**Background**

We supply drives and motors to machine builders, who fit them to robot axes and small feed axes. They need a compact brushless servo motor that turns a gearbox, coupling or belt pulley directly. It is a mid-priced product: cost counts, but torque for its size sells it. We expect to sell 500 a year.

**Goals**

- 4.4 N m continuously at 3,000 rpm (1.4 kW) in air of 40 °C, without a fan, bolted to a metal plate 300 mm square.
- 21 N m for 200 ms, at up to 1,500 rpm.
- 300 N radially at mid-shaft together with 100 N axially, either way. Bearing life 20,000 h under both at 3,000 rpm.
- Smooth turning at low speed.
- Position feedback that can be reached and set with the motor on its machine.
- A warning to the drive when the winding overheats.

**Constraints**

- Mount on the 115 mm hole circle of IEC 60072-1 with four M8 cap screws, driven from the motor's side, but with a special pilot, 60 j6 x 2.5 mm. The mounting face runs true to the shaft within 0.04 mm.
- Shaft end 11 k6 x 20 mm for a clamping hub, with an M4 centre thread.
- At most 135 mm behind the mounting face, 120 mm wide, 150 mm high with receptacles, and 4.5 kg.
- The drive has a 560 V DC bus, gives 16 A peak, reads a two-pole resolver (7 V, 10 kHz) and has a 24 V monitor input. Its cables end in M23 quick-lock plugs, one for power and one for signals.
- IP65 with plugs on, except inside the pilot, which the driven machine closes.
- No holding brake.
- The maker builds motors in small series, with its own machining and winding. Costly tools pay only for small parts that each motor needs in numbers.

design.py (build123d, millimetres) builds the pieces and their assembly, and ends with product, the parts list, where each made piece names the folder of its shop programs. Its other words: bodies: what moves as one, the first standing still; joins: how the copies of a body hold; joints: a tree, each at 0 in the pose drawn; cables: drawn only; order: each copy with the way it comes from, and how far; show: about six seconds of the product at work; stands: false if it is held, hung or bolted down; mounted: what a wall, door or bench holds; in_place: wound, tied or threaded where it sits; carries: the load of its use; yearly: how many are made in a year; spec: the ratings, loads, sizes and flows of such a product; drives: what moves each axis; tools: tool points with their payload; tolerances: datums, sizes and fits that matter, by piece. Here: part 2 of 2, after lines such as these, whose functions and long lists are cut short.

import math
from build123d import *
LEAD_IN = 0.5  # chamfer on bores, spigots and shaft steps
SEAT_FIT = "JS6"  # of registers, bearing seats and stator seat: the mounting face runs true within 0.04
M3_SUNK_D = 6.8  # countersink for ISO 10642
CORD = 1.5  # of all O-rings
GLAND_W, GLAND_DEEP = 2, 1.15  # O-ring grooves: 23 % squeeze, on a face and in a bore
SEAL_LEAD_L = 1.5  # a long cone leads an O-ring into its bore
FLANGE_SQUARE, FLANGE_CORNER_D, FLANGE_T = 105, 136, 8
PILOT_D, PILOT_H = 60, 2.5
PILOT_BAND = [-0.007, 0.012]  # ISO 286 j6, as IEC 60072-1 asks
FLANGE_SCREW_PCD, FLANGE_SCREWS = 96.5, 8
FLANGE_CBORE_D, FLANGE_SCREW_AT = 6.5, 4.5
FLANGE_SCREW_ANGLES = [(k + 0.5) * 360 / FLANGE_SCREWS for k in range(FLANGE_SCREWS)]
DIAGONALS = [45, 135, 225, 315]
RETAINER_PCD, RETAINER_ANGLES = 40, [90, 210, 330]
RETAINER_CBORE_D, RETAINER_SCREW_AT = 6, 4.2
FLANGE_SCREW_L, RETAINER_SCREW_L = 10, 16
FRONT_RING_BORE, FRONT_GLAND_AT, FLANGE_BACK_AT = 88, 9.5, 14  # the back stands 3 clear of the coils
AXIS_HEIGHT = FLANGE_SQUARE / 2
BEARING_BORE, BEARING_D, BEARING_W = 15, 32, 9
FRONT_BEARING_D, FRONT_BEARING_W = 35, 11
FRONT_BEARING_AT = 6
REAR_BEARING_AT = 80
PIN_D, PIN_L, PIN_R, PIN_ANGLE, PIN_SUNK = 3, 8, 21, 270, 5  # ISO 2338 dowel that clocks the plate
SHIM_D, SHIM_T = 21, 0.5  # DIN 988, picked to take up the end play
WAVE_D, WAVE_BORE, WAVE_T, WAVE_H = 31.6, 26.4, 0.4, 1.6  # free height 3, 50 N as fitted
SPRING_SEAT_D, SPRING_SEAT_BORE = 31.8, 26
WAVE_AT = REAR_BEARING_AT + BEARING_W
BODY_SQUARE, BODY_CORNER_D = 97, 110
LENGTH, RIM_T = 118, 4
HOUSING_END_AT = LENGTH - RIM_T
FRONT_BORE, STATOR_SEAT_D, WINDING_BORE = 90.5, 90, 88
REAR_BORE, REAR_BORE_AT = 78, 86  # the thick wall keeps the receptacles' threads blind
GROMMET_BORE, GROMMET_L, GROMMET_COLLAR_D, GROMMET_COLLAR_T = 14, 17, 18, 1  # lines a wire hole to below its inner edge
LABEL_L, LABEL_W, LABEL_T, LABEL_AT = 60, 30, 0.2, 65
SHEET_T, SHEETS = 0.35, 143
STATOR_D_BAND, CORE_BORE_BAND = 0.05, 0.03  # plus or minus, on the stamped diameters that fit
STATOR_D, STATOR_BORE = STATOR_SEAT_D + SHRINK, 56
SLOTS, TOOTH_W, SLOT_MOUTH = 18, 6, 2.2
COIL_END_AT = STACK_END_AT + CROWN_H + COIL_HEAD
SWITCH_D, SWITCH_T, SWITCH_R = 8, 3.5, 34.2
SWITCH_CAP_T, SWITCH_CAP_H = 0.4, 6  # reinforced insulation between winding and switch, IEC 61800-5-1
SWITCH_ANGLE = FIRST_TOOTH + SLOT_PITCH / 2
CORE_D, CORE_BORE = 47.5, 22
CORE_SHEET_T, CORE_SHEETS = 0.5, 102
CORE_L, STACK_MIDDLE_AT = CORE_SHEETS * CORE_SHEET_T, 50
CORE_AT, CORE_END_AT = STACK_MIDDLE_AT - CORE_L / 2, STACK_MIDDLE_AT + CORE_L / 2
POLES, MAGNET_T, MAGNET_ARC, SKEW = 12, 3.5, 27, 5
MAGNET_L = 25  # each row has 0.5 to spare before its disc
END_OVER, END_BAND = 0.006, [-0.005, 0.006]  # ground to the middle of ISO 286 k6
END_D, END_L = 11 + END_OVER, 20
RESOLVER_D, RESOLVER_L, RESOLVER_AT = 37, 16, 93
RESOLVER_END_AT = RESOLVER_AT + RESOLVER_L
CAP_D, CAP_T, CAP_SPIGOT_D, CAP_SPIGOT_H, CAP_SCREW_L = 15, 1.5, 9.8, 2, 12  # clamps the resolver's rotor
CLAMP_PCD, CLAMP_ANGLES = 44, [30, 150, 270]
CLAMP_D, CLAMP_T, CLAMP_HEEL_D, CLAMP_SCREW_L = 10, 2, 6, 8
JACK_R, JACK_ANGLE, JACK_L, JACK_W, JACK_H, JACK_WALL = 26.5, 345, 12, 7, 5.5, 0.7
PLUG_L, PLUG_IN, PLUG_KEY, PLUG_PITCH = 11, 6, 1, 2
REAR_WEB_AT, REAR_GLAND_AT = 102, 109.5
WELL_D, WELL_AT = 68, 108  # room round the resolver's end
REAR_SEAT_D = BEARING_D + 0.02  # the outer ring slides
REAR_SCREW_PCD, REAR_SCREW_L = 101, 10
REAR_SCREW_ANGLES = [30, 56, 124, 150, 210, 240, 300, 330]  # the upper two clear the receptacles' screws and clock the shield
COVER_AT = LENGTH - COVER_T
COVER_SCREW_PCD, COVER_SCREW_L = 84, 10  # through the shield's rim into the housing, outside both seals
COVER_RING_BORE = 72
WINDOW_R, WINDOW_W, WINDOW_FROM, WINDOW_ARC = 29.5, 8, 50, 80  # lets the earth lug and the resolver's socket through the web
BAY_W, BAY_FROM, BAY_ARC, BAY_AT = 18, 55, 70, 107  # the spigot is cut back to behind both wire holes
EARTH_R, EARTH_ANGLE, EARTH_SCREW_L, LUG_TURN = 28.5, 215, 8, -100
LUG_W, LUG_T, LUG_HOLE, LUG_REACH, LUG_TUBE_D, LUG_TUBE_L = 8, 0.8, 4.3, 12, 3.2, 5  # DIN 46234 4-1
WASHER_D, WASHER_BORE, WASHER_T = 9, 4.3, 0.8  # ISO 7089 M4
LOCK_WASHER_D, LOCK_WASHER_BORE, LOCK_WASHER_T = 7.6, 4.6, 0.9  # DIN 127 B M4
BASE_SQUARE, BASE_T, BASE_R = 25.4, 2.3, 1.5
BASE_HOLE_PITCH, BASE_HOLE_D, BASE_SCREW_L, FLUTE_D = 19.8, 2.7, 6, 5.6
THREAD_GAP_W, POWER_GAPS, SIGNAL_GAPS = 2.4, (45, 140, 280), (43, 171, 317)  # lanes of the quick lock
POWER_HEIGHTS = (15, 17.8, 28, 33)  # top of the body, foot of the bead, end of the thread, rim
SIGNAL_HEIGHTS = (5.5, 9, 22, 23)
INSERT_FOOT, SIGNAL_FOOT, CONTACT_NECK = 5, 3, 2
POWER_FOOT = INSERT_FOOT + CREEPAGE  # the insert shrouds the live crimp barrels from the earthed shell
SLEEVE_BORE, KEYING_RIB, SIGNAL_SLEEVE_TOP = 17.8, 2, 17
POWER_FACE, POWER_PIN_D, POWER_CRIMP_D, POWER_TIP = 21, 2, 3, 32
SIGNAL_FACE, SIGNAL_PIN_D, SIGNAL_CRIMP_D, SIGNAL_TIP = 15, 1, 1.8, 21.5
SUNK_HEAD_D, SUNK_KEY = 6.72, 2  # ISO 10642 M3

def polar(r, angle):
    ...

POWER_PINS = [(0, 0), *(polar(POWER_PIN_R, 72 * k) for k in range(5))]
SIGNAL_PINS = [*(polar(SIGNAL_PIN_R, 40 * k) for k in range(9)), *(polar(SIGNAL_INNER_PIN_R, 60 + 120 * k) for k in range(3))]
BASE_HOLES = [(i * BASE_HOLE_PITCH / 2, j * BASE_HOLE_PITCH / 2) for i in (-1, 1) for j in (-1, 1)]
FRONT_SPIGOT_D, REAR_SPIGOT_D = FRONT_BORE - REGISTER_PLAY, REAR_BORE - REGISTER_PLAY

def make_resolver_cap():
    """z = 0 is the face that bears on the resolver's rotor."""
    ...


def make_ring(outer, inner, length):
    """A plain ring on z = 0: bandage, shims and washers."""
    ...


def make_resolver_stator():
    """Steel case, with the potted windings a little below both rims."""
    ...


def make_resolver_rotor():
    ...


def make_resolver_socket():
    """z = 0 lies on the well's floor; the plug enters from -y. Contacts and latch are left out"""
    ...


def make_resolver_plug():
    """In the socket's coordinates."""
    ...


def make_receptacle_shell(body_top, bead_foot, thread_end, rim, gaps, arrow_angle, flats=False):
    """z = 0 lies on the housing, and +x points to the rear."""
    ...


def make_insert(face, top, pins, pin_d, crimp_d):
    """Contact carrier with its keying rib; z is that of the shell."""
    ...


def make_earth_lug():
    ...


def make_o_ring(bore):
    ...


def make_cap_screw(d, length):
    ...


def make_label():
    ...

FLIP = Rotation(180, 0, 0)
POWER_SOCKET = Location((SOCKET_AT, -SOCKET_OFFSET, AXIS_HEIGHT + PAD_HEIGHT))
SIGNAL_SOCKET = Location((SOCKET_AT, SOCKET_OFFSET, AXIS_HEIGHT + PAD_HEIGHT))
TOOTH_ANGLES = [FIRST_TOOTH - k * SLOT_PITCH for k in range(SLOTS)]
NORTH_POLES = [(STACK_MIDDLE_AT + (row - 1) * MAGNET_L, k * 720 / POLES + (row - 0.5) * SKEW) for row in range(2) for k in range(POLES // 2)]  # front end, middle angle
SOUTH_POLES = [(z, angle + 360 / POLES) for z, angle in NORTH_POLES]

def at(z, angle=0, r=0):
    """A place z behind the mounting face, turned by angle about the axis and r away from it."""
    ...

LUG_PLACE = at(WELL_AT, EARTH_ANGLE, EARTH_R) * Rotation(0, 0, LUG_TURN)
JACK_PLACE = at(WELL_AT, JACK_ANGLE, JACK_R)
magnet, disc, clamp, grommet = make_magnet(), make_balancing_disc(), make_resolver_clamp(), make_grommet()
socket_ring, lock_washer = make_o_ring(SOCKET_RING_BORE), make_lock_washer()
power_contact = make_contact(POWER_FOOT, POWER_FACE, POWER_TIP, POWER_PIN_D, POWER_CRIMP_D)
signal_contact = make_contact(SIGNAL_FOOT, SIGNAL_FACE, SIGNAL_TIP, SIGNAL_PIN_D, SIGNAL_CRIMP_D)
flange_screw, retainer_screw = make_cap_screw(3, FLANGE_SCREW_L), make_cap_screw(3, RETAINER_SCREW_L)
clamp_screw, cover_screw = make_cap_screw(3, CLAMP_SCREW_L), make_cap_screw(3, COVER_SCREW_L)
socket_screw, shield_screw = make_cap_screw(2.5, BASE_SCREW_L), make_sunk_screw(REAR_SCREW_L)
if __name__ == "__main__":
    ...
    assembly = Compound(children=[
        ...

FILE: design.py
        at(WAVE_AT + WAVE_H) * make_ring(SPRING_SEAT_D, SPRING_SEAT_BORE, SHIM_T),  # Spring seat-1
        at(RESOLVER_AT) * make_resolver_stator(),  # Resolver stator-1
        at(RESOLVER_AT) * make_resolver_rotor(),  # Resolver rotor-1
        at(RESOLVER_END_AT) * make_resolver_cap(),  # Resolver cap-1
        at(RESOLVER_END_AT + CAP_T) * lock_washer,  # Lock washer-1
        at(RESOLVER_END_AT + CAP_T + LOCK_WASHER_T) * make_cap_screw(4, CAP_SCREW_L),  # Resolver screw-1
        *[at(RESOLVER_END_AT, a, CLAMP_PCD / 2) * clamp for a in CLAMP_ANGLES],  # Resolver clamp
        JACK_PLACE * make_resolver_socket(),  # Resolver socket-1
        JACK_PLACE * make_resolver_plug(),  # Resolver plug-1
        POWER_SOCKET * make_receptacle_shell(*POWER_HEIGHTS, POWER_GAPS, 90, flats=True),  # Power receptacle-1
        POWER_SOCKET * make_insert(POWER_FACE, POWER_HEIGHTS[-1], POWER_PINS, POWER_PIN_D, POWER_CRIMP_D),  # Power insert-1
        *[POWER_SOCKET * Location(pin) * power_contact for pin in POWER_PINS],  # Power contact
        SIGNAL_SOCKET * make_receptacle_shell(*SIGNAL_HEIGHTS, SIGNAL_GAPS, 0),  # Signal receptacle-1
        SIGNAL_SOCKET * make_insert(SIGNAL_FACE, SIGNAL_SLEEVE_TOP, SIGNAL_PINS, SIGNAL_PIN_D, SIGNAL_CRIMP_D),  # Signal insert-1
        *[SIGNAL_SOCKET * Location(pin) * signal_contact for pin in SIGNAL_PINS],  # Signal contact
        *[socket * grommet for socket in (POWER_SOCKET, SIGNAL_SOCKET)],  # Grommet
        LUG_PLACE * make_earth_lug(),  # Earth lug-1
        LUG_PLACE * Location((0, 0, LUG_T)) * make_ring(WASHER_D, WASHER_BORE, WASHER_T),  # Earth washer-1
        LUG_PLACE * Location((0, 0, LUG_T + WASHER_T)) * lock_washer,  # Lock washer-2
        at(FRONT_GLAND_AT + GLAND_W / 2) * make_o_ring(FRONT_RING_BORE),  # Flange seal-1
        at(REAR_GLAND_AT + GLAND_W / 2) * make_o_ring(REAR_BORE - 2 * CORD),  # Shield seal-1
        at(COVER_AT - GLAND_DEEP / 2) * make_o_ring(COVER_RING_BORE),  # Cover seal-1
        *[socket * Location((0, 0, GLAND_DEEP / 2)) * socket_ring for socket in (POWER_SOCKET, SIGNAL_SOCKET)],  # Receptacle seal
        *[at(FLANGE_SCREW_AT, a, FLANGE_SCREW_PCD / 2) * FLIP * flange_screw for a in FLANGE_SCREW_ANGLES],  # Flange screw
        *[at(RETAINER_SCREW_AT, a, RETAINER_PCD / 2) * FLIP * retainer_screw for a in RETAINER_ANGLES],  # Retainer screw
        *[at(LENGTH - (M3_SUNK_D - SUNK_HEAD_D) / 2, a, REAR_SCREW_PCD / 2) * shield_screw for a in REAR_SCREW_ANGLES],  # Shield screw
        *[at(RESOLVER_END_AT + CLAMP_T, a, CLAMP_PCD / 2) * clamp_screw for a in CLAMP_ANGLES],  # Clamp screw
        *[at(LENGTH, a, COVER_SCREW_PCD / 2) * cover_screw for a in DIAGONALS],  # Cover screw
        *[socket * Location((x, y, BASE_T)) * socket_screw for socket in (POWER_SOCKET, SIGNAL_SOCKET) for x, y in BASE_HOLES],  # Receptacle screw
        LUG_PLACE * Location((0, 0, LUG_T + WASHER_T + LOCK_WASHER_T)) * make_cap_screw(4, EARTH_SCREW_L),  # Earth screw-1
        at(LABEL_AT, 0, BODY_SQUARE / 2) * Rotation(0, 90, 0) * make_label(),  # Rating label-1
    ])


# ---- Wiring ----


def copies(name, count):
    return [f"{name}-{k + 1}" for k in range(count)]


def point(place, way):
    """A cable's point on the frame, and its direction in that place's own axes."""
    ahead = (place * Location(way)).position - place.position
    return ["frame", [round(v, 2) for v in place.position], [round(v, 3) for v in ahead.normalized()]]


def wire(d, colour, *points):
    return {"d": d, "finish": f"{colour} plastic", "through": list(points)}


REARWARD, FORWARD, INWARD, CLOCKWISE, DOWN = (0, 0, 1), (0, 0, -1), (-1, 0, 0), (0, -1, 0), (0, 0, -1)
POWER_WIRE_D, SIGNAL_WIRE_D, SWITCH_WIRE_D, LINK_D = 2, 0.9, 1.2, 1
COIL_START_R, COIL_FINISH_R, LINK_AT = 31.5, 36, COIL_END_AT + 4
# The stator's leads lie in bows round the rear hub: 45 or more of each can be drawn out of the housing to crimp it and push its contact home
BOW_R, BOW_AT, INNER_BOW_R = 35, 95, 28
WELL_BOW_R, WELL_BOW_AT = 30.5, 112.5  # a bow in the well lets the resolver turn


def from_contact(socket, pin, foot, drop):
    """Down from a contact, through the grommet."""
    return [point(socket * Location((*pin, z)), DOWN) for z in (foot, -drop)]


def bow(z, r, first, last):
    """Round the axis, from one angle to another."""
    steps = math.ceil(abs(last - first) / 40)
    return [point(at(z, first + (last - first) * k / steps, r), (0, math.copysign(1, last - first), 0)) for k in range(steps + 1)]


def coil_link(k, step, end_r):
    """From the finish of coil k, over the end winding, to the coil step teeth further on."""
    a, b = TOOTH_ANGLES[k], TOOTH_ANGLES[k + step]
    bend = 7  # degrees that the link takes to lie down
    over = [point(at(LINK_AT, c, COIL_FINISH_R + (end_r - COIL_FINISH_R) * (c - a) / (b - a)), ((end_r - COIL_FINISH_R) / 36, -1, 0)) for c in (a - bend, b + bend)]
    return wire(LINK_D, "yellow", point(at(COIL_END_AT, a, COIL_FINISH_R), REARWARD), *over, point(at(COIL_END_AT, b, end_r), FORWARD))


def phase_lead(k, pin, z, colour):
    angle = TOOTH_ANGLES[k]
    return wire(POWER_WIRE_D, colour, *from_contact(POWER_SOCKET, POWER_PINS[pin], POWER_FOOT, GROMMET_L - 1), *bow(z, BOW_R, 160, angle - 22),
                point(at(COIL_END_AT + 1, angle, COIL_START_R), FORWARD), point(at(COIL_END_AT, angle, COIL_START_R), FORWARD))


def socket_lead(across, up, pin, colour):
    """From a signal contact, through the window, to the socket in the well; across and up give its place in the bundle."""
    return wire(SIGNAL_WIRE_D, colour, *from_contact(SIGNAL_SOCKET, SIGNAL_PINS[pin], SIGNAL_FOOT, GROMMET_L - 2),
                *[point(at(z, WINDOW_FROM + 5 + 2 * up, WINDOW_R + across), REARWARD) for z in (BAY_AT - 1, WELL_AT)],
                *bow(WELL_BOW_AT + up, WELL_BOW_R + across, WINDOW_FROM - 7, 18),
                point(JACK_PLACE * Location((across * PLUG_PITCH, JACK_L / 2, JACK_H / 2 + up * PLUG_PITCH)), CLOCKWISE))


def resolver_lead(across, up, colour):
    """From the plug, round a clamp, to the resolver's potting."""
    angle = 240 - 8 * across
    return wire(SIGNAL_WIRE_D, colour, point(JACK_PLACE * Location((across * PLUG_PITCH, PLUG_IN - PLUG_L - JACK_L / 2, JACK_H / 2 + up * PLUG_PITCH)), CLOCKWISE),
                *bow(WELL_BOW_AT + 1 + up, WELL_BOW_R + across, 295, 262),
                point(at(WELL_BOW_AT + 1 + up, angle, 20), INWARD), point(at(RESOLVER_END_AT - 0.5, angle, 14.5 - 3 * up), FORWARD))


def switch_lead(side, pin):
    """Folded twice beside the hub, away from the phase leads."""
    front, rear = BOW_AT - 3 + side, BOW_AT + 4.5 + side
    return wire(SWITCH_WIRE_D, "white", *from_contact(SIGNAL_SOCKET, SIGNAL_PINS[pin], SIGNAL_FOOT, GROMMET_L - 1), *bow(front, BOW_R + 1.5, 32, 0),
                point(at((front + rear) / 2, -8, (BOW_R + 1.5 + INNER_BOW_R) / 2 + 2), (-0.5, 0, 1)), *bow(rear, INNER_BOW_R + 3, 1, 25),
                point(at((front + rear) / 2, 34, INNER_BOW_R + 1), (-0.4, 0, -1)), *bow(front, INNER_BOW_R, 24, 8),
                point(at(COIL_END_AT + SWITCH_CAP_T + SWITCH_T, SWITCH_ANGLE - 3 * side, SWITCH_R), FORWARD))


PHASE_LEADS = [phase_lead(k, *lead) for k, lead in enumerate([(5, BOW_AT + 4, "brown"), (4, BOW_AT, "grey"), (3, BOW_AT - 4, "black")])]
COIL_LINKS = [coil_link(k, 3, COIL_START_R) for k in range(SLOTS - 3)]
STAR_LINKS = [coil_link(k, 1, COIL_FINISH_R) for k in (SLOTS - 3, SLOTS - 2)]
EARTH_LEAD = wire(
    POWER_WIRE_D, "green", *from_contact(POWER_SOCKET, POWER_PINS[0], POWER_FOOT, GROMMET_L - 3),
    point(at(BAY_AT, WINDOW_FROM + WINDOW_ARC - 5, WINDOW_R), (0, 0.4, 1)), *bow(WELL_BOW_AT + 0.5, WELL_BOW_R, 145, 155),
    *[point(LUG_PLACE * Location((LUG_REACH + x, 0, LUG_TUBE_D / 2)), INWARD) for x in (2, 0)],
)
PAIRS = [(1, 0.5, 7, "red"), (1, -0.5, 2, "black"), (0, 0.5, 6, "yellow"), (0, -0.5, 9, "blue"), (-1, 0.5, 10, "white"), (-1, -0.5, 11, "orange")]
SOCKET_LEADS = [socket_lead(*lead) for lead in PAIRS]
RESOLVER_LEADS = [resolver_lead(across, up, colour) for across, up, _, colour in PAIRS]
SWITCH_LEADS = [switch_lead(0.65, 4), switch_lead(-0.65, 5)]

# ---- Assembly ----

FROM_REAR, FROM_FRONT, FROM_ABOVE = [1, 0, 0], [-1, 0, 0], [0, 0, 1]
STATOR_SHEETS, ROTOR_SHEETS = copies("Stator lamination", SHEETS), copies("Rotor lamination", CORE_SHEETS)
COILS, LINERS = copies("Coil", SLOTS), copies("Slot liner", SLOTS)
WEDGES, BARRIERS = copies("Slot wedge", SLOTS), copies("Phase barrier", SLOTS)
MAGNETS = dict(zip(copies("North magnet", POLES) + copies("South magnet", POLES), NORTH_POLES + SOUTH_POLES))
INNER_RINGS = ["Front bearing inner ring-1", "Bearing inner ring-1"]
POWER_UNIT = ["Power receptacle-1", "Power insert-1", *copies("Power contact", len(POWER_PINS))]
SIGNAL_UNIT = ["Signal receptacle-1", "Signal insert-1", *copies("Signal contact", len(SIGNAL_PINS))]


def put(names, way, travel):
    return {"put": [names] if isinstance(names, str) else names, "from": way, "travel": travel}


def outward(angle):
    return [0, *(round(v, 4) for v in polar(1, angle))]


def made(folder, material, finish, **more):
    return {"folder": folder, "material": material, "finish": finish, **more}


def bought(name, material, finish, grams, **more):
    return {"bought": name, "material": material, "finish": finish, "grams": grams, **more}


BLUE = "#16307e paint"
POWER_RECEPTACLE = "M23 power receptacle, straight, 6 poles, 630 V 28 A, IP67"
SIGNAL_RECEPTACLE = "M23 signal receptacle, straight, 12 poles, 160 V 7 A, IP67"
CONNECTOR = "keyed, latching wire-to-wire connector pair, 6 poles, 2 mm pitch, 150 V 2 A, 150 C"
MAGNET = f"NdFeB arc magnet N42UH, R{CORE_D / 2 + MAGNET_T} x R{CORE_D / 2} x {MAGNET_L}, {MAGNET_ARC} degrees"
RESOLVER = "hollow-shaft resolver size 15, 2 poles, 7 V 10 kHz, ratio 0.5"

product = {
    "name": "Brushless servo motor",
    "yearly": 500,
    "pieces": {
        "Housing": made("housing", "aluminium 6063-T6", BLUE),
        "Flange": made("flange", "aluminium 6061-T6", "aluminium"),
        "Rear shield": made("rear_shield", "aluminium 6061-T6", BLUE),
        "Resolver cover": made("resolver_cover", "steel DC01", BLUE),
        "Retaining plate": made("retaining_plate", "structural steel S355", "zinc steel"),
        "Resolver clamp": made("resolver_clamp", "free-cutting steel 11SMnPb30", "zinc steel"),
        "Resolver cap": made("resolver_cap", "free-cutting steel 11SMnPb30", "zinc steel"),
        "Stator lamination": made("stator_lamination", "electrical steel M270-35A", "dark steel"),
        "Rotor lamination": made("rotor_lamination", "electrical steel M400-50A", "dark steel"),
        "End insulator": made("end_insulator", "PPS-GF40", "#d9cfae plastic"),
        "Slot liner": made("slot_liner", "aramid paper", "#efe6c8 plastic", flexible=True),  # class H; springs open in its slot
        "Slot wedge": made("slot_wedge", "aramid paper", "#efe6c8 plastic"),
        "Phase barrier": made("phase_barrier", "aramid paper", "#efe6c8 plastic"),  # pressed to board
        "Shaft": made("shaft", "alloy steel 42CrMo4", "bright steel"),
        "Balancing disc": made("balancing_disc", "aluminium 6061-T6", "aluminium"),
        "Coil": bought("enamelled copper winding wire 0.56, grade 2, class 200, 56 turns", "copper", "copper", 17.6),  # only the wire is bought: the maker winds it on the tooth
        "Bandage": bought("glass banding tape with epoxy, class H", "glass fibre", "#c9c39a plastic", 4),  # only the tape is bought: the maker winds and cures it
        "North magnet": bought(f"{MAGNET}, north outside", "neodymium", "nickel", 7.8),
        "South magnet": bought(f"{MAGNET}, south outside", "neodymium", "nickel", 7.8),
        "Thermal switch": bought("winding thermal switch, normally closed, 135 C, 250 V 2.5 A, double-insulated leads tested at 4 kV", "steel", "steel", 1.2),
        "Switch cap": bought("insulating cap for a thermal switch, three layers of polyimide, 8 x 6, tested at 4 kV", "polyimide", "#b5701c plastic", 0.1),
        "Resolver socket": bought(CONNECTOR, "PPS-GF40", "black plastic", 0.8),
        "Resolver plug": bought(CONNECTOR, "PPS-GF40", "black plastic", 0.6),
        "Resolver stator": bought(RESOLVER, "steel and copper", "steel", 62),
        "Resolver rotor": bought(RESOLVER, "steel and copper", "steel", 26),
        "Power receptacle": bought(POWER_RECEPTACLE, "zinc", "black paint", 34),  # its base is painted blue with the motor
        "Power insert": bought(POWER_RECEPTACLE, "PA6-GF30 V0", "#6e1f22 plastic", 6),
        "Power contact": bought(POWER_RECEPTACLE, "brass", "silver", 1.2),
        "Signal receptacle": bought(SIGNAL_RECEPTACLE, "zinc", "black paint", 24),  # its base is painted blue with the motor
        "Signal insert": bought(SIGNAL_RECEPTACLE, "PBT-GF30 V0", "dark grey plastic", 4),
        "Signal contact": bought(SIGNAL_RECEPTACLE, "brass", "gold", 0.3),
        "Front bearing inner ring": {"bought": "BEARING 6202"},  # 6202-2Z C3 with grease for 150 C
        "Front bearing outer ring": {"bought": "BEARING 6202"},
        "Bearing inner ring": {"bought": "BEARING 6002"},  # 6002-2Z C3 with grease for 150 C
        "Bearing outer ring": {"bought": "BEARING 6002"},
        "Circlip": bought("shaft circlip DIN 471 15 x 1, groove 14.3 x 1.1", "spring steel", "blackened spring steel", 0.7),
        "Shim": bought("shim ring 15 x 21 x 0.5, steel, DIN 988", "steel strip, cold rolled", "steel", 0.7),
        "Spring seat": bought("bearing shim ring 26 x 31.8 x 0.5, steel", "steel strip, cold rolled", "steel", 1),
        "Wave spring": bought("wave spring washer for bearing 6201, 31.6 x 26.4 x 0.4, 50 N", "spring steel", "bright steel", 0.7, flexible=True),
        "Earth lug": bought("uninsulated crimp ring terminal DIN 46234 4-1, 0.5 to 1 mm2, M4", "copper, tinned", "tin", 0.6),
        "Lock washer": bought("spring lock washer M4, DIN 127 B, 4.1 x 7.6 x 0.9", "spring steel", "zinc steel", 0.2),
        "Grommet": bought("silicone sleeve grommet for a 16 mm hole, 16 x 14 x 17, collar 18 x 1, 200 C", "silicone", "black rubber", 1),
        "Rating label": bought("self-adhesive polyester rating label 60 x 30", "PET", "light grey plastic", 0.5),
        "Flange seal": {"bought": f"ORING {FRONT_RING_BORE}x{CORD}", "material": "rubber FKM"},
        "Shield seal": {"bought": "ORING 75x1.5", "material": "rubber FKM"},
        "Cover seal": {"bought": "ORING 72x1.5", "material": "rubber FKM"},
        "Receptacle seal": {"bought": "ORING 19x1.5", "material": "rubber FKM"},
        "Retainer dowel": {"bought": f"ISO2338 {PIN_D}x{PIN_L}"},
        "Earth washer": {"bought": "ISO7089 M4"},
        # Every screw but the earth screw is set with medium-strength thread locker, which is left out; blue heads are painted after fitting
        "Resolver screw": {"bought": f"ISO4762 M4x{CAP_SCREW_L}", "finish": "zinc steel"},
        "Flange screw": {"bought": f"ISO4762 M3x{FLANGE_SCREW_L}", "finish": "zinc steel"},
        "Retainer screw": {"bought": f"ISO4762 M3x{RETAINER_SCREW_L}", "finish": "zinc steel"},
        "Shield screw": {"bought": f"ISO10642 M3x{REAR_SCREW_L}", "finish": BLUE},
        "Clamp screw": {"bought": f"ISO4762 M3x{CLAMP_SCREW_L}", "finish": "zinc steel"},
        "Cover screw": {"bought": f"ISO4762 M3x{COVER_SCREW_L}", "finish": BLUE},
        "Receptacle screw": {"bought": f"ISO4762 M2.5x{BASE_SCREW_L}", "finish": BLUE},
        "Earth screw": {"bought": f"ISO4762 M4x{EARTH_SCREW_L}", "finish": "zinc steel"},
    },
    "bodies": {
        "frame": ["Housing-1"],
        "rotor": [
            "Shaft-1", *ROTOR_SHEETS, *MAGNETS, "Bandage-1", *copies("Balancing disc", 2), *INNER_RINGS,
            "Shim-1", "Circlip-1", "Resolver rotor-1", "Resolver cap-1", "Lock washer-1", "Resolver screw-1",
        ],
    },
    "joins": [
        # The stator sheets are bonded by their varnish; the housing is shrunk on at 170 C over a film of class H epoxy, not pressed
        *[[a, b, "glue"] for a, b in zip(STATOR_SHEETS, STATOR_SHEETS[1:])],
        *[[sheet, "Housing-1", "press"] for sheet in STATOR_SHEETS],
        ["Retainer dowel-1", "Flange-1", "press"],
        ["Resolver socket-1", "Rear shield-1", "press"],
        ["End insulator-1", STATOR_SHEETS[0], "glue"],
        ["End insulator-2", STATOR_SHEETS[-1], "glue"],
        *[[name, "End insulator-2", "glue"] for name in COILS],
        *[[a, b, "glue"] for a, b in zip(LINERS + BARRIERS + WEDGES, COILS + LINERS + LINERS)],
        *[["Switch cap-1", name, "glue"] for name in (COILS[0], COILS[-1])],
        ["Thermal switch-1", "Switch cap-1", "glue"],
        *[[sheet, "Shaft-1", "press"] for sheet in ROTOR_SHEETS],
        *[[name, ROTOR_SHEETS[round((z + MAGNET_L / 2 - CORE_AT) / CORE_SHEET_T)], "glue"] for name, (z, _) in MAGNETS.items()],
        *[["Bandage-1", name, "glue"] for name in MAGNETS],
        *[[name, "Shaft-1", "press"] for name in copies("Balancing disc", 2) + INNER_RINGS],
        ["Circlip-1", "Shaft-1", "snap"],
        ["Rating label-1", "Housing-1", "glue"],
    ],
    "joints": [{"name": "shaft", "type": "hinge", "on": "frame", "moves": "rotor", "at": [0, 0, AXIS_HEIGHT], "axis": [1, 0, 0]}],
    "drives": [{"joint": "shaft", "by": ["Coil-1", "North magnet-1"], "rated": 4.4, "peak": 21, "speed": 18000, "brake": False}],
    "tools": [{"on": "Shaft-1", "at": [-END_L / 2, 0, AXIS_HEIGHT], "payload_kg": 30}],  # a radial pull of 300 N from a belt or pinion, not a mass
    # Supply: the drive's inverter on a 560 V bus, 2.95 A at stall and 16 A peak. Fuses, current and I2t limits, stop button and safe torque off lie in the drive.
    # Winding: power contacts 6, 4, 5 (U, V, W) by 1 mm2 leads to coils 1, 3, 2; each coil feeds the third next; coils 16 to 18 meet in the star point.
    # The sequence U, V, W turns the shaft clockwise, seen from its end (IEC 60034-8).
    # Earth: power contact 1 by 1 mm2 to the lug in the rear shield; screws and unpainted joint faces bond the other metal to it. Contacts 2 and 3 are for a brake, and stay free.
    # Resolver: 7 V, 10 kHz, 50 mA from the drive's feedback input; reference, sine and cosine pairs from six signal contacts to the socket in the well, and on from its plug.
    # Links and lead ends are sleeved, laced to the insulator's posts with glass cord and varnished, which relieves their joints; sleeves and cord are left out
    "cables": [*PHASE_LEADS, *COIL_LINKS, *STAR_LINKS, EARTH_LEAD, *SOCKET_LEADS, *RESOLVER_LEADS, *SWITCH_LEADS],
    "order": [
        {"group": "stator", "steps": [
            {"put": STATOR_SHEETS[:1]},
            *[put(sheet, FROM_REAR, 5) for sheet in STATOR_SHEETS[1:]],
            put("End insulator-1", FROM_FRONT, 5),  # both are glued on while blades of the stacking tool line up the slots
            put("End insulator-2", FROM_REAR, 5),
            put(LINERS, FROM_REAR, 70),
            *[{"put": [name], "in_place": "wound"} for name in COILS],
            put(WEDGES, FROM_REAR, 70),
            put(BARRIERS, FROM_REAR, 75),
            put("Switch cap-1", FROM_REAR, 10),
            put("Thermal switch-1", FROM_REAR, 10),
        ]},
        # The front bearing is clamped in the flange in the open, before either meets the shaft
        {"group": "front", "steps": [
            {"put": ["Flange-1"]},
            put("Retainer dowel-1", FROM_REAR, 10),
            put(["Front bearing inner ring-1", "Front bearing outer ring-1"], FROM_REAR, 15),
            put("Retaining plate-1", FROM_REAR, 10),
            put(copies("Retainer screw", 3), FROM_FRONT, 25),
            put("Flange seal-1", FROM_REAR, 15),
        ]},

        {"group": "rotor", "steps": [
            {"put": ["Shaft-1"]},
            put("Balancing disc-1", FROM_REAR, 95),
            *[put(sheet, FROM_REAR, 95) for sheet in ROTOR_SHEETS],  # stacked on pins and pressed on in one stroke
            *[put(name, outward(angle), 15) for name, (_, angle) in MAGNETS.items()],  # between its ribs, against those of the other row
            put("Balancing disc-2", FROM_REAR, 45),
            {"put": ["Bandage-1"], "in_place": "wound"},
            put(["Bearing inner ring-1", "Bearing outer ring-1"], FROM_REAR, 40),
            put("@front", FROM_FRONT, 45),  # a sleeve presses on the inner ring, through the pilot's bore
            put("Shim-1", FROM_FRONT, 30),
            put("Circlip-1", FROM_FRONT, 30),
        ]},
        {"group": "shield", "steps": [
            {"put": ["Rear shield-1"]},
            put("Shield seal-1", FROM_FRONT, 35),
            put("Spring seat-1", FROM_FRONT, 15),
            put("Wave spring-1", FROM_FRONT, 15),
        ]},
        {"put": ["Housing-1"]},
        put("@stator", FROM_FRONT, 100),
        # Both receptacles are wired and their leads laid while the rear end is open; earth lug and resolver socket come crimped to them
        put(copies("Grommet", 2), FROM_ABOVE, 20),
        put(copies("Receptacle seal", 2), FROM_ABOVE, 10),
        put(POWER_UNIT, FROM_ABOVE, 10),
        put(SIGNAL_UNIT, FROM_ABOVE, 40),
        put(copies("Receptacle screw", 8), FROM_ABOVE, 40),
        put("@shield", FROM_REAR, 40),  # lug and socket are handed through its window
        put(copies("Shield screw", len(REAR_SCREW_ANGLES)), FROM_REAR, 15),
        # Against the magnets' pull the rotor is guided at both ends: by a mandrel in its rear thread, which runs in a bush in the resolver's seat, and by two studs in the flange screws' threads
        put("@rotor", FROM_FRONT, 115),
        put(copies("Flange screw", FLANGE_SCREWS), FROM_FRONT, 25),
        put(["Resolver stator-1", "Resolver rotor-1"], FROM_REAR, 30),
        put("Resolver cap-1", FROM_REAR, 12),
        put("Lock washer-1", FROM_REAR, 12),
        put("Resolver screw-1", FROM_REAR, 20),
        put(copies("Resolver clamp", 3), FROM_REAR, 12),
        put(copies("Clamp screw", 3), FROM_REAR, 20),
        put(["Resolver socket-1", "Resolver plug-1"], FROM_REAR, 15),
        put("Earth lug-1", FROM_REAR, 12),
        put("Earth washer-1", FROM_REAR, 12),
        put("Lock washer-2", FROM_REAR, 12),
        put("Earth screw-1", FROM_REAR, 20),
        put("Cover seal-1", FROM_REAR, 10),
        put("Resolver cover-1", FROM_REAR, 10),
        put(copies("Cover screw", 4), FROM_REAR, 15),
        put("Rating label-1", outward(0), 10),
    ],
    "show": [
        {"move": {"shaft": 180}, "seconds": 0.8},
        {"move": {"shaft": 270}, "seconds": 0.6},
        {"move": {"shaft": 90}, "seconds": 0.8},
        {"move": {"shaft": 1170}, "seconds": 2.3, "steady": True},
        {"move": {"shaft": 720}, "seconds": 1.5},
    ],
    "tolerances": {
        "Housing": {"features": [
            {"at": [STATOR_SEAT_D / 2, 0, STACK_MIDDLE_AT - FLANGE_T], "size": SEAT_FIT},
            {"at": [FRONT_BORE / 2, 0, FLANGE_BACK_AT - FLANGE_T], "size": SEAT_FIT},
            {"at": [REAR_BORE / 2, 0, BAY_AT - FLANGE_T], "size": SEAT_FIT},
        ]},
        "Flange": {"features": [
            {"at": [PILOT_D / 2, 0, -PILOT_H / 2], "size": PILOT_BAND},
            {"at": [FRONT_SPIGOT_D / 2, 0, FLANGE_BACK_AT - 2 * LEAD_IN], "size": SEAT_FIT.lower()},
            {"at": [FRONT_BEARING_D / 2, 0, FRONT_BEARING_AT + FRONT_BEARING_W / 2], "size": SEAT_FIT},
        ]},
        "Rear shield": {"features": [
            *[{"at": [REAR_SPIGOT_D / 2, 0, z], "size": SEAT_FIT.lower()} for z in (BAY_AT - HOUSING_END_AT, -SEAL_LEAD_L)],  # on both sides of its O-ring
            {"at": [REAR_SEAT_D / 2, 0, REAR_BEARING_AT + BEARING_W / 2 - HOUSING_END_AT], "size": SEAT_FIT},
        ]},
        "Shaft": {"features": [{"at": [END_D / 2, 0, -END_L / 2], "size": END_BAND}]},
        "Stator lamination": {"features": [{"at": [STATOR_D / 2, 0, SHEET_T / 2], "size": [-STATOR_D_BAND, STATOR_D_BAND]}]},
        "Rotor lamination": {"features": [{"at": [CORE_BORE / 2, 0, CORE_SHEET_T / 2], "size": [-CORE_BORE_BAND, CORE_BORE_BAND]}]},
    },
    "stands": False,
    "mounted": ["Flange-1"],
    "carries": [{"on": ["Shaft-1"], "newtons": 300}],
    "spec": {
        "grams": 3800,
        "volts": 400,  # from an inverter, never straight from the mains
        "watts": 1400,
        "ip": 65,  # with plugs on, and not inside the pilot: shaft exit and retainer screws are open to the driven machine
        "mates": [["Flange-1", "PCD 115"], ["Shaft-1", "M4"]],
        "loads": [{"joint": "shaft", "newton_metres": 21}, {"on": "Shaft-1", "newtons": 100, "way": [1, 0, 0], "at": [-END_L, 0, AXIS_HEIGHT]}],
    },
}
